**Kick-off: heavy six-axis robot arm**

We will build a six-axis industrial robot arm with its own pedestal and first gripper. Our customers are machine builders. They put the arm into their own cells, wire it to their own cabinet and look after it on site. The first of them build lines for washing-machine tubs. Plan for 1,500 a year.

**Work**
- Payload 210 kg at 2,700 mm, measured from the base axis to the wrist centre. The load's centre lies up to 240 mm ahead of the tool flange and 200 mm off its axis.
- No blind sector round the base.
- At least 100°/s on the three main axes and 150°/s on the wrist axes.
- If control fails, a mechanical stop must catch the base axis at full load, reach and speed.

**Tool**
- Flange to ISO 9409-1-125, with air and a 24 V bus brought to it.
- The gripper lifts austenitic stainless shells: 690 mm diameter, 465 mm long, 0.6 mm wall, 4.8 kg. It may touch only the last 50 mm at the rim, must open at least 5 mm clear, and must keep hold if the air fails.

**Site**
- Indoors, 5 to 45 °C, 400 V three-phase. Motors, connectors and electronics to IP65.
- At most 1,550 kg complete, on 1,400 × 1,000 mm of floor with plugs fitted. M24 floor anchors.
- Moved by forklift, tines 150 × 60 mm.
- Motors and wrist exchangeable in the cell.

**Cost**
Works cost €24,000 without the cabinet.

We machine, grind, weld and assemble in house. Suppliers offer sheet metal, forging, iron, steel and light-alloy casting, moulding, extrusion, gear cutting, heat treatment, coating and electronics.

---

**What 210 kg asks of the shoulder**

The load weighs 210 × 9.81 = 2,060 N. I divide the reach into 350 mm from the base axis to the shoulder, a 1,150 mm link and a 1,204 mm arm whose wrist lies 41 mm below the elbow. The flange is 215 mm beyond the wrist centre. With everything stretched out level, the load's centre is 1,150 + 1,205 + 215 + 240 = 2,810 mm from the shoulder, which makes 5,790 N m. With the arm's own weight I estimate 10,700 N m, to be confirmed when the first castings are weighed.

A motor alone would have to hold 10,700 / (251 × 0.85) = 50 N m through a 251:1 reducer, about twice what a 5.5 kW servo gives without end. So the shoulder needs help. An iron counterweight 600 mm behind it would have to weigh about 1,090 kg to give 6,400 N m, and that breaks the mass limit. I choose a gas-loaded cylinder. A 63 mm bore less a 40 mm rod leaves 1,861 mm². At 132 bar it pulls 25 kN, and after 224 mm of stroke about 33 kN. With the link lowered, the pull acts 194 mm from the shoulder: 33 × 0.194 = 6.4 kN m. About 4,300 N m remain, against 26 × 251 × 0.85 = 5,550 N m rated. Leaning 50° back with the arm stretched to the rear is worse: (10,700 − 4,700) × sin 50° + 4,700 = 9,300 N m, the 4,700 being from the elbow on. The cylinder takes off 4,250 with its gas at 5 °C, which leaves 5,050. That is too close on estimated masses, so the shoulder's motor must be chosen for it.

**Six axes from two motor sizes**

Cost argues for few kinds of motor. Three 26 N m servos drive the main axes and three 9 N m servos the wrist, each with a brake. The main reducers are bought cycloidal units, 486, 396 and 330 mm across. Their own bearings carry the tilting load, so I need no separate slewing rings.

The base axis lifts nothing. Its 202:1 reduction gives a peak of 70 × 202 × 0.85 = 12,000 N m. The elbow has to hold about 4,700 N m by my estimate and has 26 × 241 × 0.85 = 5,330. In the wrist, the load's centre is at most √(455² + 200²) = 497 mm from the wrist centre, so axes 4 and 5 see 1,020 N m against 1,220 and 1,240 rated. Axis 6 sees 2,060 × 0.2 = 410 against 880. The main axes run at 115 to 123°/s and the wrist at 172 to 219°/s, with no motor above about 4,820 rpm.

Putting the motors of axes 4 and 5 in the wrist would be simpler. But it moves two motors of 11.5 kg some 1.5 m forward, which adds 340 N m at an elbow with only about 600 to spare. They go behind the elbow and drive through two tubular shafts. The axis 6 motor sits on the back of the wrist, between those shafts, which saves a third long shaft. Spur pairs of 18 and 65 teeth feed axis 4 directly, and axis 5 through a hollow shaft and a bevel pair. Axis 6 goes on through the swivel's cheek by 20, 29 and 22 teeth. The price is coupling: turning axis 4 or 5 also turns the drives beyond it, and the controller must correct for that.

**Iron where it must be stiff**

Base, column, link, arm and wrist body are sand-cast ductile iron. Welded boxes would need many fitted plates and still much machining, while 1,500 a year pays for patterns. Aluminium has under half of iron's stiffness, so the long pieces would have to grow. The swivel housing, far out at the wrist, is aluminium A356 instead, because each kilogram there loads the five joints behind it. Casting asks for cored hollows, openings for the cores and 3 mm of stock on machined faces. The column wall is 14 mm, but 26 mm where it carries the shoulder reducer. I estimate up to 265 MPa there at drive peaks, to be checked with strain gauges. Common grades yield at 250 to 370 MPa and tire sooner, and a crack would drop the arm, so 26 mm is too thin. How thick the wall must be, at some cost in mass, is to be worked out by a fatigue calculation. The model that follows still lacks this thicker wall, a stronger stop sleeve and the stronger motors that shoulder, elbow and axes 4 and 5 need, and must not be released without them. The gear housing and the wrist's two covers are gravity die cast with 2° of draft. Shafts are turned and ground, spur gears hobbed and case-hardened.

The pedestal is cut plate: a floor plate, four upright webs and a deck that is faced only after welding, since welding would pull machined seats out of flat. Two pockets of 170 × 78 mm run through the base for the forks.

**A stop beyond a full turn**

A fixed stop with a fixed dog always leaves a blind sector. So the dog on the column pushes a block that slides 70 mm to either side on a guide rod. The dog's centre gets 70 − 18 − 20 = 32 mm past the middle at 320 mm radius, or 5.7°, so the axis can work over ±185°. Beyond that the block folds an aluminium sleeve.

The load alone, 3.16 m out at 2.15 rad/s, carries ½ × 210 × 6.78² = 4.8 kJ. With arm and rotor I estimate 8.8 kJ. A folding sleeve averages at most about its section times its strength, 705 mm² × 240 MPa = 169 kN. A 56 mm sleeve would fold by 38 mm and take 169 kN × 38 mm = 6.4 kJ, and the spring of arm and base 0.8 to 1.5 more. With the motor still driving, 12,000 N m × 38 / 320 = 1.4 kJ more makes 10.2 against 7.9 at best. So the sleeves are 80 mm long, and the tower is 378 mm wide to hold them. In the same proportion they fold by 54 mm and take 169 kN × 54 mm = 9.1 kJ, with the spring 10.6 at best. The motor then adds 12,000 N m × 54 / 320 = 2.0 kJ, which makes 10.8 to be caught. So the sleeve still needs a thicker wall or more length, and dog, guide and tower must be reckoned for its force. The dog also pushes about 38 mm inboard of the guide and may bend it. Dog, block, guide and sleeve are crash parts.

**Holding a thin shell by its rim**

Magnets do not hold austenitic steel, and suction cups let go when the air fails. Five bought parallel grippers pinch the wall between rubber pads, inside and out, so the 0.6 mm sheet is squeezed and not bent. Springs close them without air. The jaws reach 38 mm over the rim and open 8 mm clear.

**Cables, assembly and service**

Motor cables rise through a 100 mm bore in the base axis, after a loose loop that shares the twist. Two end at motors in the column; the other four pass round it, through the hollow link and over to the arm. Air and bus have a conduit of their own. On the arm a sprung slider takes up 280 mm of hose as the wrist turns.

Column, base reducer and base are joined first and set on the pedestal. Then come the stop and the base motor, the shoulder reducer with the link, and the elbow with the arm. The wrist is built on a bench and screwed to the nose, and the swivel is joined to it there. Shafts and rear motors follow, then the counterbalance, pinned on empty and filled afterwards, and last the boxes, harnesses and gripper. The base motor lifts out through the column's top, the axis 6 motor comes out with the wrist, and the other four come off from outside. The wrist leaves as a unit, but must be drained first because two of its seals run on the connecting shafts.

**Check against the brief**

- Payload: met for holding torque on five axes, on estimated masses, but not yet shown for the shoulder leaning back, and missed for the life of the column wall. The reducer makers must still confirm the drive peaks, the elbow's above all.
- Reach: met. The shoulder stops 5° short of level, where a 1,200 mm arm would miss by 4 mm. With 1,204 mm it is 350 + 1,150 cos 5° + 1,204.7 = 2,700.3 mm.
- Blind sector: met, ±185°.
- Speeds: at least 115 and 172°/s by ratio and motor speed, but missed under full load on shoulder, elbow and axes 4 and 5. Lifting at the elbow then takes 4,700 N m × 2.09 rad/s = 9.8 kW for a moment, above the motor's 5.5 kW, and the shoulder is no better. Even 100°/s asks 4,700 × 1.75 / 0.85 = 9.7 kW of the elbow motor, or 23 N m at 4,020 rpm. At 150°/s axes 4 and 5 ask 1,020 × 2.62 / 0.85 = 3.1 kW of 2.8 kW motors. So all four axes need motors with enough short-time power at that speed, perhaps dearer ones. Which motors give it, and what current they then draw through plug and cables, is to be worked out.
- Emergency stop: missed by calculation, at most 10.6 kJ against 10.8 with the motor still driving. It needs the stronger sleeve, and is then to be tested. Base and column may yield locally.
- Flange: met. Air and bus reach it.
- Gripper: 38 mm of rim and 8 mm of clearance, both met. Hold without air is to be tested.
- 400 V: met. IP65 and 5 to 45 °C: to be tested. I expect 244 bar in the counterbalance after a quick stroke at 55 °C, under its 300 bar bursting disc.
- Mass: met as drawn, at an estimated 1,380 kg. The thicker wall and stronger motors must fit into the other 170 kg.
- Floor: met, about 1,245 × 880 mm with plugs. The anchor holes suit M24.
- Forklift: the tines fit; lifting is to be tested.
- Exchange in the cell: met, but the wrist and the gears of axes 2 and 3 must be drained first, and link and arm propped while those two motors are off.
- Cost: not costed. Parts and hours must be added up against the €24,000 before release. Two motor sizes, bought reducers, the gas counterbalance and iron castings serve it.

Some other weak spots stay open. The cables bend tighter than is customary near the ends of travel: about 85 mm in the base where 105 is usual. They need a roomier loop, or a type whose maker allows that radius. We straighten the welded shafts under the press and balance them on a bench that is still to be bought. Some edges on the large castings are drawn square. Where hands reach they could cut, so we grind a 1 mm chamfer on them before painting, at a few minutes' work.

design.py (build123d, millimetres) builds the pieces and their assembly, and ends with product, the parts list, where each made piece names the folder of its shop programs. Its other words: bodies: what moves as one, the first standing still; joins: how the copies of a body hold; joints: a tree, each at 0 in the pose drawn; stops: copies that meet at the end of a range; loops: pins that close a linkage; couples: gears, screws, belts and cables; springs: their two ends; order: each copy with the way it comes from, and how far; show: about six seconds of the product at work; stands: false if it is held, hung or bolted down; mounted: what a wall, door or bench holds; yearly: how many are made in a year; spec: the ratings, loads, sizes and flows of such a product; drives: what moves each axis; tools: tool points with their payload; harnesses: wires and cables with their ends, holds and runs, cut to length. Part 1 of 6:

FILE: design.py
"""Six-axis heavy robot arm, 210 kg at 2,700 mm, on its pedestal, with a gripper for stainless shells."""
import math
from dataclasses import dataclass
from functools import cache

from build123d import *


# ---------------------------------------------------------------- kinds of machined feature
STOCK = 3  # left on a casting wherever it is machined
EDGE_BREAK = 0.3  # round the outline of cut plates
LEAD = 0.8  # lead-in chamfer of a seat
DRAFT = 2  # of a gravity die casting
EDGE = 0.5  # chamfer of a turned edge
LIP_LEAD = (1.4, 4)  # DIN 3760: depth and length of the cone that leads a shaft into its seal
CENTRE = ((0, 0),)
CUT = Mode.SUBTRACT


@dataclass(frozen=True)
class Holes:
    """Like holes in a face. kind: drill, tap or ream. sink: diameter and depth of a counterbore."""
    face: Plane
    at: tuple
    d: float
    depth: float
    kind: str = "drill"
    blind: bool = False
    sink: tuple = ()
    pitch: float = 0  # if not coarse
    cone: float = 0  # diameter of a 90 degree countersink
    to_cone: bool = False  # reamed right down to the drill's point


@dataclass(frozen=True)
class Seat:
    """A round recess, bore or spot face. cored: the diameter that is open before it is cut. honed: sized to H7 after milling."""
    face: Plane
    d: float
    depth: float
    cored: float = 0
    at: tuple = CENTRE
    lead: float = LEAD
    honed: bool = False


@dataclass(frozen=True)
class Land:
    """A faced ring that stands free."""
    face: Plane
    d: float
    cored: float = 0


@dataclass(frozen=True)
class Spigot:
    """A pilot, and the faced ring round it."""
    face: Plane
    d: float
    pilot: float
    height: float


@dataclass(frozen=True)
class Flat:
    """Faced rectangles that stand free."""
    face: Plane
    length: float
    width: float
    at: tuple = CENTRE


@dataclass(frozen=True)
class Groove:
    """A slot with round ends along the face's x: a keyseat, or a flat across a shaft."""
    face: Plane
    length: float
    width: float
    depth: float


@dataclass(frozen=True)
class RingGroove:
    """A circlip's groove in a bore. Its face is the flank that bears."""
    face: Plane
    d: float
    width: float


@dataclass(frozen=True)
class Turned:
    """A round piece from z = 0 upward. Each step is (diameter, the z at which it ends); a bore of 0 is solid."""
    outer: tuple
    bore: tuple = ()
    cone: tuple = ()  # z of the outer corner that passes through a lip seal


def facing(way, x=0, y=0, z=0):
    """The plane through a point that looks along an axis ("-Y") or a vector."""
    if isinstance(way, str):
        way = [float(way[0] + "1") * (axis == way[1]) for axis in "XYZ"]
    out = Vector(*way).normalized()
    across = Vector(0, 1, 0) if abs(out.X) > 0.7 else Vector(1, 0, 0)
    return Plane((x, y, z), across - out * across.dot(out), out)


def polar(r, degrees):
    return r * math.cos(math.radians(degrees)), r * math.sin(math.radians(degrees))


def ring(r, count, first=0):
    return tuple(polar(r, first + k * 360 / count) for k in range(count))


def corners(x, y):
    return (x, y), (-x, y), (-x, -y), (x, -y)


def both_sides(*points):
    return tuple((x, side * y) for x, y in points for side in (1, -1))


def tapped(face, at, d, depth):
    return Holes(face, at, d, depth, "tap", blind=True)


def oil_port(face, depth, blind=False):
    """For a taper plug DIN 906 M16 x 1.5, which seals in its thread."""
    return Holes(face, CENTRE, 16, depth, "tap", blind, pitch=1.5)


def notch(face):
    """The reference into which a mastering cartridge's pin drops."""
    return Holes(face, CENTRE, 2, 3, blind=True, cone=5)


PITCH = {3: 0.5, 4: 0.7, 5: 0.8, 6: 1, 8: 1.25, 10: 1.5, 12: 1.75, 16: 2, 20: 2.5, 24: 3}  # ISO 261
CAP_HEAD = {3: (5.5, 2.5), 4: (7, 3), 5: (8.5, 4), 6: (10, 5), 8: (13, 6), 10: (16, 8), 12: (18, 10), 16: (24, 14)}  # ISO 4762
DRILL_POINT = 140

# ---------------------------------------------------------------- axes
STAND = 200  # floor to the robot's foot
A2_X, A2_Z = 350, 675
LINK_LENGTH, ARM_LENGTH, ARM_DROP, FLANGE_X = 1150, 1204, 41, 215
POSE = {"A1": 65, "A2": -138, "A3": 86, "A4": 8, "A5": 96, "A6": 5}
RANGE = {"A1": (-185, 185), "A2": (-140, -5), "A3": (-120, 155), "A4": (-350, 350), "A5": (-125, 125), "A6": (-350, 350)}
SPEED = {"A1": 123, "A2": 115, "A3": 120, "A4": 179, "A5": 172, "A6": 219}
MASTERING = {"A1": -25, "A2": -30, "A3": 100}  # where gauge pin and notch meet, one axis at a time; the wrist axes at 0

# Each link's frame has x forward, y to the robot's left and z up while the link arm is upright and the arm level.
BASE = Pos(0, 0, STAND) * Rot(0, 0, 180)
COLUMN = BASE * Rot(0, 0, POSE["A1"])
LINK = COLUMN * Pos(A2_X, 0, A2_Z) * Rot(0, POSE["A2"] + 90, 0)
ARM = LINK * Pos(0, 0, LINK_LENGTH) * Rot(0, POSE["A3"] - 90, 0)
NOSE = ARM * Pos(ARM_LENGTH, 0, -ARM_DROP)  # at the wrist centre, fixed to the arm
WRIST = NOSE * Rot(POSE["A4"], 0, 0)
SWIVEL = WRIST * Rot(0, POSE["A5"], 0)
FLANGE = SWIVEL * Rot(POSE["A6"], 0, 0)
TOOL = FLANGE * facing("+X", FLANGE_X).location


# ---------------------------------------------------------------- bought drives
@dataclass(frozen=True)
class Reducer:
    """A cycloidal reducer. z runs from the carrier's mounting face toward the input side; widths are radii."""
    carrier: float
    height: float
    bore: float
    race: float  # outside of main bearings and seal
    body: float
    case: tuple  # from z, to z
    rim: float
    flange: tuple  # from z, to z
    case_bolt: int
    case_bolts: tuple
    carrier_bolt: int
    carrier_bolts: tuple
    cheek: float = 24  # each carrier half
    sun: int = 0  # teeth of the first stage, module 2
    planet: int = 0
    pins: int = 40  # 0: the stages are left undrawn
    throw: float = 2
    dowels: tuple = ()  # the place of one in the carrier, and of one in the case


A1_GEAR = Reducer(165, 128, 62, 185, 207, (8, 132), 243, (42, 122), 16, ring(226, 18, -30), 16, ring(146, 18, 10), 42, 66, 46, dowels=(polar(146, 180), polar(226, 180)))
A2_GEAR = Reducer(140, 98, 26, 158, 172, (5, 100), 198, (5, 75), 12, ring(185, 30, 6), 16,
                  tuple(polar(120, side + step) for side in (0, 90, 180, 270) for step in (-21, -7, 7, 21)), 32, 13, 71, 46, dowels=(polar(120, 33), polar(185, 180)))
A3_GEAR = Reducer(114, 84, 14, 128, 140, (5, 85), 165, (17, 65), 10, ring(153, 24, 7.5), 12, ring(98, 18, 10), 28, 11, 55, 48, dowels=(polar(98, 180), polar(153, 180)))
A4_GEAR = Reducer(85, 104, 24, 94, 100, (5, 112), 120, (35, 112), 10,
                  tuple(polar(109, side + step) for side in (0, 90, 180, 270) for step in range(25, 66, 10)), 10, ring(76, 20, 9), 33, pins=45, throw=1)
A5_GEAR = Reducer(68, 80, 15, 77, 82, (8, 80), 102, (50, 70), 8, ring(92, 16), 8, ring(58, 14, 180 / 14), 26, pins=45, throw=1)
A6_GEAR = Reducer(66, 60, 10, 75, 80, (2, 62), 100, (16, 40), 8, ring(91, 12, 15), 8, ring(51, 12, 15), pins=0, throw=1)
PIN_INSET = 5  # from the bearing races to the circle of ring pins
GEAR_DOWEL = (10, 20)  # clocks a main reducer; its spigots and the motor's lie in H7 seats, which keep sun and planets within 0.05
DIAMOND = (0.06, 0.15, 30)  # a diamond pin's free end: play, land as a share of d, lean of its flats. Its hole may lie 0.2 nearer or further
DIAMOND_SHANK = {6: 6.03, 10: 10.04, 20: 20.06}  # x6, a drive fit in an H7 hole
SEAM = 2  # chamfer of a case's flange
CENTRE_WHEEL, A1_PINION = 140, 20  # teeth between the A1 motor and its reducer
A4_UNIT, A5_UNIT, A6_UNIT = A4_GEAR.pins - 1, A5_GEAR.pins, 105  # ratios of the wrist reducers
MESH_GAP = 0.4  # between ring pins and discs
TIP, ROOT = 2, -2.5  # of a tooth from the pitch circle. A reducer's pinions are drawn at their tips and its wheels at their roots
PLAY = 0.05  # a side, between parts that run in each other
SLIDING, SNUG, TIGHT, RUBBER_TIGHT = 0.04, 0.012, 0.03, 0.3  # on the diameter of spigots, bearings, hubs and seals, drawn on the bought part
PUSH = -0.01  # an outer ring that goes in with its shaft, or that a circlip holds
SQUEEZE = 0.5  # a side, of a seal's lip
REGISTER = 4  # depth of the recess that centres a carrier or a motor
CORD, THIN_CORD, CARRIER_RING = 3, 2, 140  # O-rings of the oil rooms
RING_ROOM = {3: (3.9, 2.3), 2: (2.7, 1.5), 1.5: (2, 1.15)}  # ISO 3601-2: width and depth for each cord


def roomy(spigot):
    """The milled seat, in light alloy, for a bought unit's spigot."""
    return spigot + 0.1


def ring_recess(face, d, cored, cord=CORD):
    width, depth = RING_ROOM[cord]
    return Seat(face, d + 2 * width, depth, cored, lead=0)


def sealed_seat(face, spigot, depth, cored, cord=CORD, honed=True):
    """A spigot's seat, with the recess for an O-ring at its mouth."""
    recess = ring_recess(face, spigot, cored, cord)
    return recess, Seat(face.offset(-recess.depth), spigot if honed else roomy(spigot), depth - recess.depth, cored, honed=honed)


def dowel_holes(face, at, d, length):
    """For pins that stand half their length in this face."""
    return Holes(face, at, d, length / 2 + 1, "ream", blind=True, to_cone=True)


def cord_track(x, y, corner):
    """The straight stretches of an O-ring that runs round a lid, inside its screws."""
    points = [Vector(sx * a, sy * b) for sx, sy in corners(1, 1) for a, b in ((x, y - corner), (x - corner, y))[::sx * sy]]
    return tuple(zip(points, points[1:] + points))


def cord_groove(face, track, cord):
    width, depth = round(RING_ROOM[cord][0]), RING_ROOM[cord][1]
    return tuple(Groove(Plane(face.location * Plane((a + b) / 2, b - a, (0, 0, 1)).location), (b - a).length + width, width, depth) for a, b in track)


@dataclass(frozen=True)
class Motor:
    """A servo motor. z runs from its flange face toward its rear."""
    side: float
    length: float
    flange: float
    pilot: float
    bolt: int
    bolts: tuple
    notch: float  # the corners are cut back to here for the screws
    cap: tuple  # width and length of the resolver cap
    shaft: float
    seams: tuple
    sockets: float  # z of its two sockets
    rated: float  # N m without end, at standstill
    peak: float


MAIN_MOTOR = Motor(180, 238, 18, 130, 12, ring(107.5, 4, 45), 62, (156, 46), 35, (50, 165), 135, 26, 70)
WRIST_MOTOR = Motor(126, 240, 12, 110, 8, ring(72.5, 4, 45), 41, (84, 16), 30, (32, 124, 182), 195, 9, 22)
# An input pinion is pushed onto its motor's keyed shaft by hand, and a screw into the shaft's end holds it, so that no force passes the motor's bearings
SHAFT_END, SHAFT_THREAD = 48, (6, 22)
INPUTS = {"A1": (76, 18), "A2": (142, 6), "A3": (130, 0)}  # from the motor's flange to the pinion's end, and depth of the screw's seat
SOCKET_OFFSET, SOCKET_HEIGHT = 19, 20
POWER_SOCKET, SIGNAL_SOCKET = 23, 17  # M23 and M17 round connectors

# ---------------------------------------------------------------- pedestal
FLOOR_PLATE = ((640, 240), (450, 440), (-490, 440), (-490, -440), (450, -440), (640, -240))
FLOOR_T, DECK_T, WEB_T = 25, 35, 12
DECK, DECK_HOLE = (852, 836), 620
WEB_SQUARE = 816
ANCHORS = both_sides((590, 200), (500, 330), (-452, 120), (-452, 360))  # for M24 floor anchors
LIFT_HOLES = both_sides((525, 85))

# ---------------------------------------------------------------- base
FOOT, FOOT_CORNER, FOOT_T, FOOT_RELIEF = 830, 502, 28, (444, 10)
FOOT_BOLTS = tuple(polar(460, corner + step) for corner in (45, 135, 225, 315) for step in (-8, 8))
FOOT_PINS, FOOT_DOWEL = ring(460, 2, 135), (20, 50)  # one round and one diamond pin
DECK_FACE = facing("+Z", z=DECK_T - STOCK)  # four pads under the foot, faced in one clamping after welding
FOOT_PADS = corners(318, 318)
DECK_CUTS = (Seat(DECK_FACE, 300, 0, at=FOOT_PADS, lead=0),)
DECK_JIG = (Holes(DECK_FACE, FOOT_BOLTS, 24, DECK_T - STOCK, "tap"), Holes(DECK_FACE, FOOT_PINS, FOOT_DOWEL[0], DECK_T - STOCK, "ream"))
BASE_WALL = 14
BASE_ROWS = ((FOOT_T - 2, 356, 216, 400), (196, 236, 92, 390))  # z, nose x, corner x, side y
BASE_NECK, A1_Z = 400, 228
FORK_SLOT = (280, 134, 170, 78)  # y, z, width, height
TOWER = (-385, -215, 189, 312)  # rear x, front x, half width, top
NOSE_RIB = ((290, 100), (322, 100), (250, 202), (218, 202))  # x, z
TOWER_RIB = ((-368, 24), (-348, 24), (-318, 224), (-338, 224))  # x, z, on both flanks
STOP_ROD, STOP_FLOOR = (-341, 268), 231  # x, z of the guide, and z of its pocket
STOP_ROD_D, STOP_TRAVEL, STOP_WIDTH, STOP_PAD = 36, 70, 36, (52, 80)
STOP_POCKET = STOP_TRAVEL + STOP_WIDTH / 2 + STOP_PAD[1]
DOG_REACH, DOG_WIDTH, DOG_T = 320, 40, 24
TUBE_D, TUBE_BOLTS = 108, ring(68, 4, 45)
CABLE_TUBE = Turned(((160, 8), (TUBE_D - 0.15, 240)), ((100, 240),), cone=(240,))  # hard anodised, for the lip of its seal
TRAY_FACE, TRAY_T, TRAY_BOLTS = facing("-Z", z=FOOT_RELIEF[1]), 3, (*corners(356, 120), *corners(120, 395))  # the harness loops glide on it
TRAY_CORNER = ((372, 205), (292, 212), (212, 355), (205, 408))
TOWER_BOLTS, TOWER_PINS = both_sides((-370, 178), (-325, 178)), both_sides((-303, 178))
GAUGE_DOWEL = (6, 12)  # two locate the stop's cover, and two each gauge holder, so that the zero comes back with them
HOUSING_BOLTS = corners(132, 62)
BASE_TOP = facing("+Z", z=A1_Z + REGISTER)
BASE_CEILING = facing("-Z", z=196)
TOWER_TOP = facing("+Z", z=TOWER[3])
TOWER_BACK = facing("-X", TOWER[0], 0, 145)
BASE_CUTS = (
    Flat(facing("-Z"), 200, 200, FOOT_PADS),
    Land(BASE_TOP, BASE_NECK, 100),
    Flat(TOWER_TOP, 130, 2 * TOWER[2], ((-325, 0),)),
    Seat(BASE_TOP, 2 * A1_GEAR.carrier, REGISTER, 100, honed=True),
    ring_recess(BASE_TOP.offset(-REGISTER), CARRIER_RING, 100),
    Seat(BASE_TOP.offset(-REGISTER), TUBE_D, 32, 102, lead=0),
    Seat(facing("+Z", z=FOOT_T), 50, 0, at=FOOT_BOLTS, lead=0),
    tapped(TOWER_TOP, TOWER_BOLTS, 8, 16),
    Land(BASE_CEILING, 326, 100),
    ring_recess(BASE_CEILING, TUBE_D, 102),
    tapped(BASE_CEILING, TUBE_BOLTS, 6, 14),
)
HOUSING_SIDE = ((TOWER[0], 36), (TOWER[0], 326), (-440, 326), (-540, 36))  # x, z
HOUSING_WIDTH, HOUSING_WALL = 340, 6
PANEL_FACE = facing((-290, 0, 100), -490, 0, 181)  # the housing's sloping back
PANEL, PANEL_T, PANEL_BOLTS = (324, 286), 6, (*corners(152, 133), (152, 0), (-152, 0))
MOTOR_SOCKET_AT, DATA_SOCKET_AT, TOOL_SOCKET_AT, AIR_INLET_AT, EARTH_AT = (90, -45), (115, 75), (-70, 30), (-70, 80), (10, 95)
MOTOR_PLUG, MOTOR_SOCKET_H, MOTOR_SOCKET_CUTOUT, MOTOR_SOCKET_BOLTS = (64, 130, 76), 30, (50, 112), corners(26, 72)
PANEL_TOP = facing("+Z", z=PANEL_T)
PANEL_OPENING, PANEL_TRACK = (280, 242), cord_track(144, 125, 5)  # the screws end blind, outside the O-ring
BASE_EARTH, LUG_T, EARTH_WASHER = facing("-X", TOWER[0], 60, 212), 1.5, (8.4, 15, 0.8)
PANEL_JIG = (
    Holes(PANEL_TOP, tuple((x + MOTOR_SOCKET_AT[0], y + MOTOR_SOCKET_AT[1]) for x, y in MOTOR_SOCKET_BOLTS), 5, PANEL_T, "tap"),
    Holes(PANEL_TOP, (DATA_SOCKET_AT, TOOL_SOCKET_AT), 20, PANEL_T, "tap", pitch=1.5),
    Holes(PANEL_TOP, (AIR_INLET_AT,), 16, PANEL_T, "tap", pitch=1.5),
    Holes(PANEL_TOP, (EARTH_AT,), 8, PANEL_T, "tap"),
)
HOUSING_CUTS = (
    Flat(facing("+X", TOWER[0], 0, 181), HOUSING_WIDTH, 290),
    Holes(facing("+X", TOWER[0], 0, 145), HOUSING_BOLTS, 9, 10),
    Flat(PANEL_FACE, HOUSING_WIDTH, 314),
    *cord_groove(PANEL_FACE, PANEL_TRACK, CORD),
    tapped(PANEL_FACE, PANEL_BOLTS, 5, 12),
)

# ---------------------------------------------------------------- rotating column
COLUMN_Z = A1_Z + A1_GEAR.flange[1]
COLUMN_DECK, COLUMN_WALL, FLANK_LEAN = 420, 14, 0.17
COLUMN_ROWS = (  # x, right y, left y at the height of A2, bottom, top, upper bevel, lower bevel
    (-518, -96, 66, 584, 630, 10, 10), (-500, -108, 86, 550, 662, 18, 18), (-447, -112, 105, 515, 680, 24, 30),
    (-330, -116, 143, 440, 672, 26, 50), (-243, -118, 164, 392, 671, 28, 60), (-100, -118, 186, 374, 692, 30, 75),
    (30, -118, 200, 372, 728, 30, 85), (120, -118, 205, 372, 796, 32, 95), (200, -118, 201, 372, 848, 38, 105),
    (280, -118, 185, 388, 878, 36, 100), (350, -118, 165, 418, 886, 30, 76), (420, -118, 144, 462, 873, 32, 48),
    (480, -118, 126, 510, 840, 40, 42), (525, -118, 110, 559, 791, 58, 58), (550, -118, 86, 611, 739, 42, 42),
    (560, -118, 66, 657, 693, 12, 12))
A2_Y, A2_NECK, BARREL_Y, RECESS_D = -30, 344, 12, 310
A2_WALL, BUFFER_WAY, WAY_FILLET = 26, 276, 40  # the wall that carries the A2 seat, and steps round the way of the link's buffers
RECESS_BEAD = 390  # stiffens the rim of the motor's recess from inside
A1_MOTOR_FACE = facing("+Z", -(CENTRE_WHEEL + A1_PINION), 0, 450)
A2_AXIS = facing("-Y", A2_X, 0, A2_Z)
A2_SEAT = facing("-Y", A2_X, A2_Y - REGISTER, A2_Z)
A2_MOTOR_FACE = facing("+Y", A2_X, 0, A2_Z)
A2_STOPS = (-97, 201)  # the column's two stop faces, in degrees about A2
COLUMN_FOOT = facing("-Z", z=COLUMN_Z)
TUBE_SEAL_FACE, HUB_PAD = facing("-Z", z=400), 152  # faced over the centre gear's hub
HATCH = (-335, 44, -103, 125)  # x, x, y, y of the opening over the A1 motor
FLANK_WINDOW = ((-370, 610), (-130, 632), (-265, 505))
SKIRT = ((-110, ((-195, 410), (185, 410), (160, 456), (85, 484), (-40, 474), (-165, 446))),
         (-140, ((-160, 410), (150, 410), (135, 416), (80, 418), (-40, 418), (-145, 416))))  # y, and x, z: the blend from the right wall into the deck
RECESS_RIM, RECESS_BEVEL = facing((0.28, 1, FLANK_LEAN), A2_X, 155, A2_Z), 24  # the rim of the motor's recess is bevelled from this plane outward
PIVOT, BALANCER_Y = (-447, 607), -200
PIVOT_FACE, PIVOT_GAP, PIVOT_BOSS = facing("-Y", PIVOT[0], -156, PIVOT[1]), 24, 110
PIVOT_SEAT, PIVOT_GROOVE = 78, 30  # depths of the pin's end and of the groove for its lock screw
PIVOT_LOCK = facing("+Z", PIVOT[0], PIVOT_FACE.origin.Y + PIVOT_GROOVE, PIVOT[1] + PIVOT_BOSS / 2)
RDC_FACE = facing((-0.53, 0, -0.85), -385, 0, 463)  # under the tail
RDC_BOLTS = both_sides((0, 40))
COLUMN_LUG = facing((1, -1, 0), *polar(A1_GEAR.rim + 13, -45), 380)
COLUMN_CUTS = (
    Land(COLUMN_FOOT, 2 * A1_GEAR.rim, 396),
    *sealed_seat(COLUMN_FOOT, 2 * A1_GEAR.body, 12, 370),
    Seat(TUBE_SEAL_FACE, HUB_PAD + 4, 0, 114, lead=0),
    Seat(TUBE_SEAL_FACE, 130, 12, 114),
    Seat(A1_MOTOR_FACE, 160, 0, 70, lead=0),
    Seat(A1_MOTOR_FACE, 30, 0, at=MAIN_MOTOR.bolts, lead=0),
    *sealed_seat(A1_MOTOR_FACE, MAIN_MOTOR.pilot, REGISTER + 1, 70, THIN_CORD),
    Land(A2_SEAT, A2_NECK, 124),
    Land(PIVOT_FACE, PIVOT_BOSS),
    Seat(A2_SEAT, 2 * A2_GEAR.carrier, REGISTER, 124, honed=True),
    ring_recess(A2_SEAT.offset(-REGISTER), CARRIER_RING, 124),
    Seat(PIVOT_FACE, 44, PIVOT_SEAT + 2, 40),
    Land(A2_MOTOR_FACE, 272, 124),
    *sealed_seat(A2_MOTOR_FACE, MAIN_MOTOR.pilot, 30, 124, THIN_CORD),
    tapped(A2_MOTOR_FACE, MAIN_MOTOR.bolts, 12, 20),
)

# ---------------------------------------------------------------- link arm
LINK_WALL = 14
LINK_Y, A3_Y = A2_Y - A2_GEAR.flange[1], -140
LINK_ROWS = (  # z, rear x, front x, inner y, outer y
    (-150, -95, 118, -116, -170), (-110, -140, 166, -114, -204), (-50, -180, 200, -112, -252), (30, -204, 214, -111, -296),
    (110, -198, 208, -113, -310), (200, -177, 191, -121, -320), (300, -157, 176, -128, -329), (450, -135, 152, -134, -338),
    (600, -125, 136, -140, -340), (750, -123, 130, -143, -333), (900, -131, 135, -145, -312), (1000, -146, 148, -146, -288),
    (1080, -161, 162, -146, -265), (1150, -167, 167, -146, -245), (1220, -151, 151, -146, -226), (1270, -116, 116, -146, -211),
    (1300, -73, 73, -147, -197), (1315, -24, 24, -152, -178))
HUB_BACK = 166
HEAD_RECESS, HEAD_FLOOR = 250, 168
CRANK = 200  # A2 to the counterbalance's rod eye
EYE_SLOT = (172, 226)
BUFFER_D, BUFFER_H = 50, 30
A2_BUFFER_R, A2_BUFFER_Y, CRESCENT = 231, -66, (-2, 141)
A2_BUFFER_FACES = tuple(facing((-way * polar(1, a)[1], 0, way * polar(1, a)[0]), polar(A2_BUFFER_R, a)[0], A2_BUFFER_Y, polar(A2_BUFFER_R, a)[1])
                        for a, way in zip(CRESCENT, (-1, 1)))
SHOULDER_FACE = facing("+Y", y=LINK_Y)
ELBOW_FACE = facing("+Y", 0, A3_Y + REGISTER, LINK_LENGTH)
HEAD_FACE = facing("-Y", 0, -HEAD_FLOOR, LINK_LENGTH)
LINK_CAP, CORE_HOLE = facing("+Y", 0, -140, 700), 40
EYE_FACE, EYE_PAD = facing("-Y", -CRANK, -284), facing("-Y", -CRANK, -174)
LINK_CUTS = (
    Seat(SHOULDER_FACE, 2 * A2_GEAR.rim + 4, 0, 330, lead=0),
    *sealed_seat(SHOULDER_FACE, 2 * A2_GEAR.body, 27, 320),
    tapped(SHOULDER_FACE, A2_GEAR.case_bolts, 12, 23),
    Land(ELBOW_FACE, 276),
    Seat(ELBOW_FACE, 2 * A3_GEAR.carrier, REGISTER, honed=True),
    Land(HEAD_FACE, 222),
    Land(EYE_FACE, 70),
    Seat(EYE_FACE, 45, 62, 41),
    Seat(EYE_PAD, 44, 0, 31, lead=0),
    Seat(EYE_PAD, 35, 34, 31, lead=0),
)

# ---------------------------------------------------------------- arm
ARM_BACK, NOSE_X, ARM_WALL = -198, -437, 11
ARM_FRONT = ARM_LENGTH + NOSE_X
NOSE_D, NOSE_BORE, GEARBOX_PINS = 240, 196, ring(108, 2)
ARM_ROWS = (  # x, half width, bottom, top, corner radius
    (ARM_BACK - STOCK, 72, -209, 154, 16), (-100, 72, -205, 163, 18), (0, 72, -198, 170, 20), (140, 73, -187, 148, 26),
    (230, 78, -177, 121, 42), (330, 90, -168, 98, 66), (440, 105, -160, 83, 94), (560, 115, -157, 77, 112),
    (680, 120, -161, 79, 118), (ARM_FRONT + STOCK, 120, -161, 79, 118))
ARM_CREASE = ((225, -68), (545, -150), (545, -158), (225, -76))  # x, z of the ridge that runs down each flank
SHAFT_OFFSET = 83  # of the two connecting shafts from A4
ARM_SEAT = facing("-Y", y=A3_Y + A3_GEAR.flange[1])
A3_MOTOR_FACE = facing("+Y", y=76)
ARM_REAR = facing("-X", ARM_BACK, 0, -ARM_DROP)
A4_MOTOR_FACE, A5_MOTOR_FACE = (facing("-X", ARM_BACK, 0, -ARM_DROP + z) for z in (-SHAFT_OFFSET, SHAFT_OFFSET))
STEADY_FACE, STEADY_WEB, STEADY_BORE = ARM_REAR.offset(-76), (72, 20), 47  # each connecting shaft's bearing floats in a web across the arm, and a spring holds the shaft on its pinion
ARM_NOSE = facing("+X", ARM_FRONT, 0, -ARM_DROP)
ARM_TOP, LOAD_PADS = facing("+Z", z=180), both_sides((-168, 42), (210, 42))
ARM_PORT, PORT_D, PORT_COVER = facing("+Y", 405, 110, -ARM_DROP), 96, (132, 8)  # the hand hole for the A6 motor's plugs
PORT_BOLTS, PORT_GLAND = ring(58, 4, 45), (-25, 0)
PORT_COVER_JIG = (Holes(facing("+Z", z=PORT_COVER[1]), (PORT_GLAND,), 40, PORT_COVER[1], "tap", pitch=1.5), Holes(facing("+Z", z=PORT_COVER[1]), PORT_BOLTS, 6.6, PORT_COVER[1]))
ARM_CAP = facing("-Y", -153, -72, 116)
A3_BUFFER_R, A3_BUFFER_Y, A3_BOSS = 212, -107, (-10, 30)
A3_BUFFER_FACES = tuple(facing((-way * polar(1, a)[1], 0, way * polar(1, a)[0]), polar(A3_BUFFER_R, a)[0], A3_BUFFER_Y, polar(A3_BUFFER_R, a)[1])
                        for a, way in zip(A3_BOSS, (-1, 1)))
A3_ROOM, A3_ROOM_D = facing("-Y", y=-37), 258  # as cast, 5 clear of the planet gears
A3_SEAL_FACE, A3_SEAL = facing("+Y", y=-21), (32, 47, 7)  # fitted from the motor's side; the pinion's tips, 26 across, pass inside its lip
ARM_CUTS = (
    Flat(A3_MOTOR_FACE, 190, 190),
    Seat(A3_MOTOR_FACE, MAIN_MOTOR.pilot, 33, 124, honed=True),
    tapped(A3_MOTOR_FACE, MAIN_MOTOR.bolts, 12, 20),
    Seat(A3_SEAL_FACE, 68, 0, 32, lead=0),
    Seat(A3_SEAL_FACE, *A3_SEAL[1:], 32),
    Seat(A3_SEAL_FACE.offset(-A3_SEAL[2]), 36, 10, 32, lead=0),
    Land(ARM_PORT, PORT_COVER[0], PORT_D),
    tapped(ARM_PORT, PORT_BOLTS, 6, 10),
    Seat(ARM_SEAT, 2 * A3_GEAR.rim + 4, 0, 270, lead=0),
    *sealed_seat(ARM_SEAT, 2 * A3_GEAR.body, 22, A3_ROOM_D),
    tapped(ARM_SEAT, A3_GEAR.case_bolts, 10, 20),
    Flat(ARM_TOP, 46, 130, ((-168, 0), (210, 0))),
    tapped(ARM_TOP, LOAD_PADS, 12, 20),
    Flat(ARM_REAR, 146, 366, ((0, -13),)),
    Seat(ARM_REAR, WRIST_MOTOR.pilot, 25, 104, both_sides((0, SHAFT_OFFSET)), honed=True),
    Seat(STEADY_FACE, STEADY_BORE, STEADY_WEB[1] + 1, STEADY_BORE - 4, both_sides((0, SHAFT_OFFSET)), lead=0),
    tapped(A4_MOTOR_FACE, WRIST_MOTOR.bolts, 8, 15),
    tapped(A5_MOTOR_FACE, WRIST_MOTOR.bolts, 8, 15),
    Land(ARM_NOSE, NOSE_D + 2, 190),
    Seat(ARM_NOSE, NOSE_BORE, 37, 190),  # right through the flange, 2.5 clear of the connecting shafts
    tapped(ARM_NOSE, A4_GEAR.case_bolts, 10, 23),
    Holes(ARM_NOSE, GEARBOX_PINS, 8, 15, "ream", blind=True),
)

# ---------------------------------------------------------------- wrist; x from the wrist centre
PLATE_T, GEARBOX_T, GEAR_ROOM = 25, 58, 44
PLATE_PILOT, CASE_PILOT = 7, 5  # centre the wrist in the arm, and the A4 reducer on the gear housing
A6_MOTOR_X = NOSE_X - PLATE_PILOT
A4_X = NOSE_X + PLATE_T + GEARBOX_T + A4_GEAR.flange[1]  # the A4 carrier's face
MODULE, BACKLASH = 2, 0.12
PINION_TEETH, WHEEL_TEETH, WHEEL_T = 18, 65, 16
SIDE_TEETH, IDLER_TEETH, SIDE_GEAR_T = (20, 22), 29, 14  # no spur gear of the wrist runs faster than 9 m/s
IDLER_X = MODULE * (SIDE_TEETH[0] + IDLER_TEETH) / 2
SIDE_CENTRES = IDLER_X + MODULE * (IDLER_TEETH + SIDE_TEETH[1]) / 2
SIDE_IDLER = Turned(((12.01, 8), (16, 10), (MODULE * (IDLER_TEETH + 2), 10 + SIDE_GEAR_T), (16, 26), (12.01, 34)))
SPLINE_MODULE, SPLINE_TEETH, SPLINE_LENGTH = 1, 17, 26
CENTRAL_SPLINE = (0.5, 28, 16)  # module, teeth, length
STUB_PILOT = 20  # H6 in either mouth of the pinion, which centres its shaft on it
# The bearing beside the teeth is pressed on at the bench; the far journal, which carries 150 N, slides into its bearing
PINION = Turned(((25.01, 7), (28.5, 10), (40, 28), (28.5, 51), (24.99, 58)), ((STUB_PILOT, 11), (15, 47), (STUB_PILOT, 58)))
SHAFT_LENGTH, SHAFT_TUBE, STUB_LENGTH = 1055, (35, 1.5), 124  # between its ball bearing and its pilot it whirls at 7,000 rpm; the motors reach 4,740
TUBE_LENGTH, TUBE_BORE, TUBE_SOCKET = SHAFT_LENGTH - 2 * STUB_LENGTH, SHAFT_TUBE[0] - 2 * SHAFT_TUBE[1], (32.3, 16)
BORED_TUBE = Turned(((SHAFT_TUBE[0], TUBE_LENGTH),), (TUBE_SOCKET, (TUBE_BORE, TUBE_LENGTH - TUBE_SOCKET[1]), (TUBE_SOCKET[0], TUBE_LENGTH)))
STUB_LAND = (48, STUB_LENGTH - 8)  # hardened and ground: for the seal at the front, for the ball bearing at the rear
SHAFT_STUB = Turned(((19, SPLINE_LENGTH), (14, 38), (STUB_PILOT - 0.03, STUB_LAND[0]), (25.01, STUB_LAND[1]), (30, STUB_LENGTH - 4), (SHAFT_TUBE[0], STUB_LENGTH),
                     (TUBE_SOCKET[0] - 0.04, STUB_LENGTH + TUBE_SOCKET[1] - 1)), cone=STUB_LAND[:1])
SHAFT_SPRING = (1.6, 13, 7, 30, 20)  # wire, outside, coils, free length, fitted length
SHAFT_INSET = 24  # how far a shaft's end lies inside its motor
# The hollow shaft is located by the bearing behind its bevel gear, between a shoulder and a circlip; the bearing in the motor plate floats.
HOLLOW_SHAFT_X, A5_BEARING_X = NOSE_X + PLATE_T - 12, -66
HOLLOW_SHOULDER = A5_BEARING_X - HOLLOW_SHAFT_X
HOLLOW_SHAFT = Turned(((25.01, 12), (28.03, 32), (32, HOLLOW_SHOULDER), (25.01, 392)), ((16, 377), (18, 392)), cone=(HOLLOW_SHOULDER,))
HOLLOW_GROOVE, HOLLOW_CIRCLIP = (49.5, 1.85), (1.75, 4.4, 6.4)  # DIN 472 47 x 1.75: groove, and the ring's thickness, back and lugs
SHIM = 0.5  # nominal; each is picked to set its bevel gear's mounting distance
CIRCLIP_GROOVE, LOCATED = (14.3, 1.1), (28.1, 39.6)  # DIN 471 15 x 1; the locating bearing and its shim lie between two rings
CENTRAL_SHAFT = Turned(((15, CENTRAL_SPLINE[2]), (12.5, 25), (15, LOCATED[0] - CIRCLIP_GROOVE[1]), (CIRCLIP_GROOVE[0], LOCATED[0]),
                        (15, LOCATED[1]), (CIRCLIP_GROOVE[0], LOCATED[1] + CIRCLIP_GROOVE[1]), (15, 418), (12, 455)), cone=(455,))
# A cross shaft is located by the bearing behind its bevel gear, with a circlip on each ring; the bearing in the cover floats.
CROSS_SHAFT = Turned(((12.01, 17), (15.01, 27 - CIRCLIP_GROOVE[1]), (CIRCLIP_GROOVE[0], 27), (15.01, 36), (20, 93), (17.03, 107), (15, 109), (12.01, 117)), cone=(36,))
BEVEL_BEARING_Y, BORE_GROOVE, BORE_CIRCLIP, FLOAT = 40, (33.7, 1.3), (1.2, 3.2, 5.25), 0.6  # DIN 472 32 x 1.2
BEVEL_BEARING_SEAT = ((27, 4), (32, 13), (BORE_GROOVE[0], 13 + BORE_GROOVE[1]))
# The second cross shaft is built up in a sleeve on the bench. Its gear passes the sleeve's seat, and the shim under the flange sets the mesh.
SLEEVE_D, SLEEVE_FLANGE, SLEEVE_BOLTS = 46, (66, 5.5), ring(28.5, 4, 45)
SLEEVE = Turned(((SLEEVE_D - 0.03, 59.5), (SLEEVE_FLANGE[0], 65)), (*BEVEL_BEARING_SEAT, (32, 65)))
SLEEVE_CUTS = (Holes(facing("+Z", z=SLEEVE.outer[-1][1]), SLEEVE_BOLTS, 4.5, SLEEVE_FLANGE[1]),)
A5_BEVEL, A6_BEVEL = (24, 32, 24), (13, 20, 18)  # apex to small end, apex to large end, teeth
A5_HUBS, A6_HUB = (-A5_BEARING_X - 12, 45), 30  # apex to the shoulder behind the shim
# The trunnion carries the swivel's second cheek outside, and the first cross shaft inside.
TRUNNION_BORE = 32.02  # its press fit in the wrist body closes it to 32
TRUNNION = Turned(((46.03, 36), (50, 68)), (BEVEL_BEARING_SEAT[0], (TRUNNION_BORE, BEVEL_BEARING_SEAT[1][1]), BEVEL_BEARING_SEAT[2], (TRUNNION_BORE, 68)))
TRUNNION_CUTS = (tapped(facing("+Z", z=TRUNNION.outer[-1][1]), ring(20.5, 2), 5, 10),)  # for a puller
CENTRAL_NEEDLES, CHEEK_NEEDLES = (12, 18, 12), (50, 58, 20)  # HK1212, HK5020
STUB_SEAL, HOLLOW_SEAL, CROSS_SEAL, CHEEK_SEAL = (25, 32, 7), (32, 48, 7), (20, 32, 7), (50, 58, 4)
CENTRAL_SEAL = (12, 18, 3)  # inside the hollow shaft, behind the needles: it parts the oil of A4 from that of A5
STUB_TRACK, HOLLOW_TRACK, CROSS_TRACK = (0, 80), (160, 200), (78, 93)  # stretches at 56 HRC, plunge-ground where a lip runs
FLAT_DEPTH = 1.5
BEARINGS = {"6805": (25, 37, 7), "6005": (25, 47, 12), "6001": (12, 28, 8), "6002": (15, 32, 9), "6202": (15, 35, 11)}
WHEEL_KEY, SIDE_KEY, INPUT_KEY = (8, 7, 14), (5, 5, 12), (14, 9, 16)  # DIN 6885: width, height, length
A4_WHEEL, A5_WHEEL = (WHEEL_TEETH, WHEEL_T, 48, INPUT_KEY), (WHEEL_TEETH, WHEEL_T, 28, WHEEL_KEY)  # teeth, width, bore, key
SIDE_PINION, SIDE_WHEEL = ((teeth, SIDE_GEAR_T, 17, SIDE_KEY) for teeth in SIDE_TEETH)
PINION_SEATS, PINION_BORES = both_sides((0, SHAFT_OFFSET)), (37.02, 37)  # a bearing slides into the first with its pinion, and is pressed into the second
# Plate, gear housing and A4 reducer are screwed together from behind, so that the wrist comes off the arm as one unit.
WRIST_BOLTS, WRIST_SINK, WRIST_THREAD = tuple(polar(109, side + step) for side in (0, 90, 180, 270) for step in (-13, 13)), (14, 9), 20
MOTOR_PLATE = Turned(((NOSE_BORE - 0.1, PLATE_PILOT), (NOSE_D, PLATE_PILOT + PLATE_T)))
PLATE_BACK, PLATE_FRONT = facing("-Z"), facing("+Z", z=PLATE_PILOT + PLATE_T)
GEARBOX_BACK, GEARBOX_FRONT = facing("-X", NOSE_X + PLATE_T), facing("+X", NOSE_X + PLATE_T + GEARBOX_T)
PLATE_CUTS = (
    Seat(PLATE_FRONT, 47, 12 + FLOAT),
    Seat(PLATE_FRONT.offset(-12 - FLOAT), 40, 1 - FLOAT, lead=0),
    *(Seat(PLATE_FRONT, d, 7, at=(at,)) for at, d in zip(PINION_SEATS, PINION_BORES)),
    Seat(PLATE_FRONT.offset(-7), STUB_SEAL[1], 10, at=PINION_SEATS),
    Holes(PLATE_FRONT.offset(-13), CENTRE, 30, 19),
    Holes(PLATE_FRONT.offset(-17), PINION_SEATS, STUB_SEAL[0] + 1, 15),
    Holes(PLATE_FRONT, A4_GEAR.case_bolts, 11, PLATE_T),
    Holes(PLATE_FRONT, GEARBOX_PINS, 8, PLATE_T, "ream"),
    *sealed_seat(PLATE_BACK, WRIST_MOTOR.pilot, REGISTER + 1, 30, THIN_CORD, honed=False),
    Seat(PLATE_BACK.offset(-REGISTER - 1), 35, 10.1, 30),  # the motor's pilot shuts the locating bearing in
    tapped(PLATE_BACK, WRIST_MOTOR.bolts, 8, 15),
    Holes(PLATE_BACK.offset(-PLATE_PILOT), WRIST_BOLTS, 9, PLATE_T, sink=WRIST_SINK),
)
GEARBOX_CUTS = (
    Land(GEARBOX_BACK, NOSE_D + 2),
    *(Seat(GEARBOX_BACK.offset(-GEAR_ROOM), d, 7, at=(at,), lead=0) for at, d in zip(PINION_SEATS, PINION_BORES)),
    Seat(GEARBOX_BACK.offset(-GEAR_ROOM - 7), 32, 2, at=PINION_SEATS, lead=0),
    Holes(GEARBOX_BACK, A4_GEAR.case_bolts, 11, GEARBOX_T),
    Holes(GEARBOX_BACK, WRIST_BOLTS, 9, GEARBOX_T),
    Holes(GEARBOX_BACK, GEARBOX_PINS, 8, 14, "ream", blind=True),
    Land(GEARBOX_FRONT.offset(CASE_PILOT), 2 * (A4_GEAR.race + STOCK), 90),  # 3 behind the turning carrier
    Spigot(GEARBOX_FRONT, NOSE_D, 2 * A4_GEAR.race - 0.06, CASE_PILOT),
    Seat(GEARBOX_FRONT.offset(CASE_PILOT), 100, 15 + CASE_PILOT, 92),
)
BODY_FLANGE_T, HEAD_D, HEAD_Y, A5_Y = 20, 136, -72, 40
NECK_ROWS = ((A4_X + 12, -65, 65, 65, 63), (-195, -62, 55, 56, 48), (-160, -62, 45, 50, 32), (-125, -63, 38, 47, 24), (-30, -66, 35, 45, 20))  # x, y, y, half height, corner
BODY_BACK, BODY_LEFT, BODY_RIGHT, BODY_FRONT = facing("-X", A4_X - REGISTER), facing("+Y", y=A5_Y), facing("-Y", y=HEAD_Y), facing("+X", HEAD_D / 2)
BEVEL_ROOM_Y = -39
A5_BUFFER = (36, 15)  # the swivel's bridge meets one just past each end of A5's range
A5_BUFFER_SEATS = (facing("+Z", -137, -12, 37.5), facing("-Z", -137, -12, -37.5))
BODY_CUTS = (
    Land(BODY_BACK, 216, 80),
    Seat(BODY_BACK, 2 * A4_GEAR.carrier, REGISTER, 80),
    Holes(BODY_BACK.offset(-REGISTER), A4_GEAR.carrier_bolts, 11, BODY_FLANGE_T),
    Seat(BODY_FRONT, 47, HEAD_D / 2 - A5_BEARING_X, lead=0),
    Holes(facing("+X", A5_BEARING_X), CENTRE, 40, 12),
    RingGroove(facing("+X", HOLLOW_CIRCLIP[0] - A5_HUBS[0]), *HOLLOW_GROOVE),
    Land(BODY_LEFT, HEAD_D, 90),
    Seat(BODY_LEFT, 100, 5, 96),
    Seat(facing("+Y", y=BEVEL_ROOM_Y), 46, BEVEL_ROOM_Y - HEAD_Y + 1, lead=0),  # for the trunnion, in line with the reducer's pilot
    tapped(BODY_LEFT, A5_GEAR.carrier_bolts, 8, 12),
    Seat(BODY_RIGHT, 62, 0, 34, lead=0),
    Seat(BODY_RIGHT, 46.4, 2, 46),
)
DRUM_D, LEFT_CHEEK, RIGHT_CHEEK, SIDE_FLOOR = 240, (46, 125), (78, 122), 94
SIDE_OUTLINE = ((-96, 28), (-56, 74), (4, 89), (78, 68), (156, 54))  # upper half of cheek and cover
SIDE_BOLTS = both_sides((-70, 38), (0, 72), (70, 57), (139, 39))
DOME_BOLTS, DOME_RISE, SIDE_COVER_T = ring(111, 6, 30), 42, 14
A6_X, TOOL_FLANGE_T = 197, 18  # the A6 carrier's face
SWIVEL_X = A6_X - A6_GEAR.flange[1]
BRIDGE_ROWS = ((66, -84, 60, 8, 6), (85, -86, 72, 32, 16), (105, -90, 86, 57, 43), (122, -94, 93, 80, 75), (140, -96, 96, 94, 92))  # x, y, y, half height, corner
SWIVEL_LEFT, SWIVEL_RIGHT, SWIVEL_FRONT = facing("+Y", y=LEFT_CHEEK[1]), facing("-Y", y=-RIGHT_CHEEK[1]), facing("+X", SWIVEL_X)
A5_CASE_FACE = facing("+Y", y=A5_Y + A5_GEAR.flange[0])
SIDE_SEATS, SIDE_PINS = ((0, 0), (IDLER_X, 0), (SIDE_CENTRES, 0)), ((-45, 62), (100, -54))
SIDE_PADS = facing("-Y", y=-104)  # the bearing bosses in the side gears' room
SLEEVE_FACE = facing("-Y", SIDE_CENTRES, -SIDE_FLOOR - 1)
SWIVEL_CUTS = (
    Land(SWIVEL_LEFT, DRUM_D + 8, 200),
    Seat(SWIVEL_LEFT, 207, 35, 158, lead=0),
    Seat(A5_CASE_FACE, roomy(2 * A5_GEAR.body), 45, 158),
    tapped(A5_CASE_FACE, A5_GEAR.case_bolts, 8, 22),
    tapped(SWIVEL_LEFT, DOME_BOLTS, 5, 12),
    Flat(SWIVEL_RIGHT, 256, 174, ((30, 0),)),
    Seat(SIDE_PADS, 76, 0, 48, lead=0),
    Seat(SIDE_PADS, 50, 0, at=SIDE_SEATS[1:2], lead=0),
    Seat(SIDE_PADS, CHEEK_NEEDLES[1], CHEEK_NEEDLES[2] + CHEEK_SEAL[2], 48),
    Seat(SIDE_PADS.offset(-CHEEK_NEEDLES[2] - CHEEK_SEAL[2]), 52, 3, 48, lead=0),
    Seat(SIDE_PADS, 28, 8, at=SIDE_SEATS[1:2]),
    Seat(SIDE_PADS.offset(-8), 24, 1, at=SIDE_SEATS[1:2], lead=0),
    Seat(SIDE_PADS, SLEEVE_FLANGE[0] + 1, SLEEVE_FACE.origin.Y - SIDE_PADS.origin.Y, at=SIDE_SEATS[2:], lead=0),
    Seat(SLEEVE_FACE, SLEEVE_D, 62),
    tapped(SLEEVE_FACE, SLEEVE_BOLTS, 4, 12),
    tapped(SWIVEL_RIGHT, SIDE_BOLTS, 6, 14),
    Holes(SWIVEL_RIGHT, SIDE_PINS, 6, 11, "ream", blind=True),
    Land(SWIVEL_FRONT, 204, 150),
    Seat(SWIVEL_FRONT, roomy(2 * A6_GEAR.body), 24, 44),
    tapped(SWIVEL_FRONT, A6_GEAR.case_bolts, 8, 17),
)
DOME_FACE, SIDE_COVER_FACE = facing("-Y", y=LEFT_CHEEK[1]), facing("+Y", y=-RIGHT_CHEEK[1])
DOME_CUTS = (Land(DOME_FACE, DRUM_D, 200), Holes(facing("+Y", y=LEFT_CHEEK[1] + 24), DOME_BOLTS, 5.5, 24, sink=(10, 18)))
DOME_PORT = facing("+Y", 70, LEFT_CHEEK[1] + DOME_RISE - 2)  # level hole of the A5 reducer
DOME_JIG = (oil_port(DOME_PORT, 17),)
SIDE_COVER_CUTS = (Flat(SIDE_COVER_FACE, 256, 174, ((30, 0),)), Seat(SIDE_COVER_FACE, 28, 8 + FLOAT, at=SIDE_SEATS),
                   Seat(SIDE_COVER_FACE.offset(-8 - FLOAT), 24, 0.5, at=SIDE_SEATS, lead=0),
                   Holes(SIDE_COVER_FACE, tuple((x, -z) for x, z in SIDE_PINS), 6, 7, "ream", blind=True),
                   Holes(SWIVEL_RIGHT.offset(SIDE_COVER_T), SIDE_BOLTS, 6.6, SIDE_COVER_T, sink=(11, 6)))
TOOL_PILOT = 80  # H7, ISO 9409-1-125-11-M10
TOOL_FLANGE = Turned(((159.97, TOOL_FLANGE_T),), ((TOOL_PILOT, TOOL_FLANGE_T),))
TOOL_PIN, TOOL_BOLTS = ring(62.5, 12)[:1], ring(62.5, 12)[1:]
FLANGE_TOP = facing("+Z", z=TOOL_FLANGE_T)
TOOL_FLANGE_CUTS = (Holes(FLANGE_TOP, A6_GEAR.carrier_bolts, 9, TOOL_FLANGE_T, sink=(15, 9)),)

# ---------------------------------------------------------------- counterbalance; z from its pivot toward the rod eye, x up
# It is pinned on empty and then filled to 132 bar. Over 224 of stroke its pull rises from 25 to 33 kN: 6,500 N m off A2 with the link level.
# With 1.8 l of real nitrogen a quick stroke at 55 C brings 244 bar; the disc bursts at 300, under the accumulators' 330.
# The piston can go 250, so that the A2 buffer, 40% squeezed at 243, stops the link first.
ROD_EYE = (COLUMN.inverse() * LINK * Pos(-CRANK, BALANCER_Y, 0)).position
PULL = ROD_EYE - Vector(PIVOT[0], BALANCER_Y, PIVOT[1])
BALANCER = COLUMN * Plane((PIVOT[0], BALANCER_Y, PIVOT[1]), (-PULL.Z, 0, PULL.X), PULL).location
SHORTEST = math.dist(PIVOT, (A2_X, A2_Z)) - CRANK
CYLINDER_BORE, CYLINDER_FLOOR, CYLINDER_END, ROD_D = 63, 66, 372, 40
CYLINDER_CORE = CYLINDER_BORE - 4
GALLERY_Z, MANIFOLD, ACCUMULATOR_X = 342, (-136, 142, 44, 316, 362), 104  # manifold: x, x, width, z, z
ACCUMULATOR = (128, 168, 26)  # diameter, length, neck
PISTON_Z = CYLINDER_FLOOR + 4 + PULL.length - SHORTEST
PISTON_T, PISTON_RING, ROD_THREAD = 32, 26, 25
PISTON_D, GUIDE_GROOVE, SEAL_GROOVE, GLAND_GROOVE = (CYLINDER_BORE - less for less in (0.5, 5, 9, 4.6))
PISTON = Turned(((PISTON_D, 3), (GUIDE_GROOVE, 9), (PISTON_D, 12), (SEAL_GROOVE, 20), (PISTON_D, 23), (GUIDE_GROOVE, 29), (PISTON_D, PISTON_T)))  # a seal between two guide strips
EYE_SHANK, EYE_THREAD = 86, 36
ROD_SHOULDER = round(SHORTEST - CYLINDER_FLOOR - 4 - EYE_SHANK, 2)
PISTON_ROD = Turned(((24, ROD_THREAD), (19.5, PISTON_T - 2), (PISTON_RING, PISTON_T), (ROD_D, ROD_SHOULDER), (19.5, ROD_SHOULDER + 6), (24, ROD_SHOULDER + 6 + ROD_THREAD)))
GLAND_BORE = ((ROD_D + 0.5, 3), (50, 11), (ROD_D + 0.5, 19), (45, 34), (ROD_D + 0.5, 39), (50, 44))  # rod seal, folded into its closed ISO 5597 groove; guide strip; wiper
GLAND = Turned(((CYLINDER_BORE - 0.1, 13), (GLAND_GROOVE, 17), (CYLINDER_BORE - 0.1, 20), (100, 32), (60, 44)), GLAND_BORE)
GLAND_BOLTS = ring(41, 8, 22.5)
PIVOT_BEARING, EYE_BEARING = (45, 75, 40), (35, 62, 36)  # bore, outside, width
ROLLER_FIT = 0.04  # P7
PIVOT_HEAD = PIVOT_SEAT + PIVOT_GAP + PIVOT_BEARING[2]  # the pin's head and the spacer keep the cylinder on its bearing
PIVOT_PIN = Turned(((44.06, PIVOT_SEAT - PIVOT_GROOVE - 4.5), (39, PIVOT_SEAT - PIVOT_GROOVE + 4.5), (44.06, PIVOT_SEAT),
                    (44.98, PIVOT_HEAD), (54, PIVOT_HEAD + 5), (86, PIVOT_HEAD + 10)))  # its head stands 1 clear of the cylinder
EYE_PIN = Turned(((45.06, 58), (43, 66), (35 + TIGHT, 142)))
EYE_SPACER = Turned(((61, 7), (43, 8)), ((35.2, 8),))  # backs the bearing's inner ring while the pin is pressed in
PIVOT_SPACER = Turned(((86, PIVOT_GAP - 6), (54, PIVOT_GAP)), ((45.2, PIVOT_GAP),))
CYLINDER_FACE, CYLINDER_SIDE = facing("+Z", z=CYLINDER_END), facing("+Y", y=24)
# Ports after ISO 9974-1: a fine thread square to a machined pad, on which the fitting's captive profile ring seals
GALLERY_ENDS = (facing("+X", MANIFOLD[1] + 1, 0, GALLERY_Z), facing("-X", MANIFOLD[0] - 1, 0, GALLERY_Z))
GAUGE_FACE = facing("+Y", 72, MANIFOLD[2] / 2 + 1, GALLERY_Z)
ACCUMULATOR_PORTS = Holes(facing("-Z", z=MANIFOLD[3] - 1), ring(ACCUMULATOR_X, 2), 20, 22, "tap", True, pitch=1.5)
PORT_PADS = (*((face, 22) for face in GALLERY_ENDS), *((facing("-Z", x, 0, ACCUMULATOR_PORTS.face.origin.Z), 32) for x, _ in ACCUMULATOR_PORTS.at))
PAD_MILL = 16  # its flank faces the four pads that stand across the cylinder's side
BREATHER = facing("-X", -48, 0, CYLINDER_FLOOR + 3)  # vents the room behind the piston
BARREL = ((0, 54), (28, 54), (38, 61), (38, 79), (41, 82), (41, 96), (38, 99), (38, 268), (49, 278), (49, 292), (46, 295), (46, 346), (50, 350))  # r, z
CYLINDER_CUTS = (
    Land(CYLINDER_SIDE, 100, 70),
    Seat(CYLINDER_SIDE, PIVOT_BEARING[1], 48, 70),
    Seat(GAUGE_FACE, 26, 0, lead=0),
    *(Groove(Plane(face.origin + face.z_dir * PAD_MILL / 2 + Vector(0, d / 2 + 1), face.z_dir.cross(Vector(0, 1)), (0, 1, 0)), d + PAD_MILL + 2, PAD_MILL, d + 2)
      for face, d in PORT_PADS),
    Land(CYLINDER_FACE, 100, CYLINDER_CORE),
    Seat(CYLINDER_FACE, CYLINDER_BORE, CYLINDER_END - CYLINDER_FLOOR, CYLINDER_CORE),
    tapped(CYLINDER_FACE, GLAND_BOLTS, 8, 15),
)
CYLINDER_JIG = (
    *(Holes(face, CENTRE, 8.5, abs(face.origin.X) - 27, blind=True) for face in GALLERY_ENDS),
    *(Holes(face, CENTRE, 10, 18, "tap", True, pitch=1) for face in (*GALLERY_ENDS, GAUGE_FACE)),
    ACCUMULATOR_PORTS,
    Holes(BREATHER, CENTRE, 3, 18),
    tapped(BREATHER, CENTRE, 6, 8),
)
ROD_EYE_CUTS = (
    Land(facing("+Y", y=21), 92, 56),
    Seat(facing("+Y", y=21), EYE_BEARING[1], 42, 56),
    Land(facing("-Z", z=-EYE_SHANK), 40),
    tapped(facing("-Z", z=-EYE_SHANK), CENTRE, 24, EYE_THREAD),
)
PISTON_CUTS = (Holes(facing("+Z", z=PISTON_T), CENTRE, 24, PISTON_T, "tap", sink=(34, RING_ROOM[CORD][1])),)
GLAND_CUTS = (Holes(facing("+Z", z=32), GLAND_BOLTS, 9, 12),)
PIVOT_PIN_CUTS, EYE_PIN_CUTS = ((tapped(face, CENTRE, 16, 24),) for face in (facing("+Z", z=PIVOT_PIN.outer[-1][1]), facing("-Z")))  # for a puller
CABLE_TUBE_CUTS = (Holes(facing("-Z"), TUBE_BOLTS, 6.6, 8),)

# ---------------------------------------------------------------- A1 stop
# Dog, trailing stop, guide and sleeve are changed after a crash.
DOG_FACE = facing("+Z", z=A1_Z + A1_GEAR.flange[0])
DOG_BOLTS, DOG_SPAN, DOG_STUD = A1_GEAR.case_bolts[:4], 36, (120, 20, 38)  # on studs, so that it comes off with the base in place; free length, fixed end, nut end
DOG_NECK = ((282, DOG_WIDTH / 2), (262, 50), (216, 112), (208, 90), (232, 0))  # half of its plan
RING_NOTCH = 36
DOG_KEY = (218, RING_NOTCH - 0.1, 24)  # a tongue in the ring's notch takes the blow: inner x, width, height
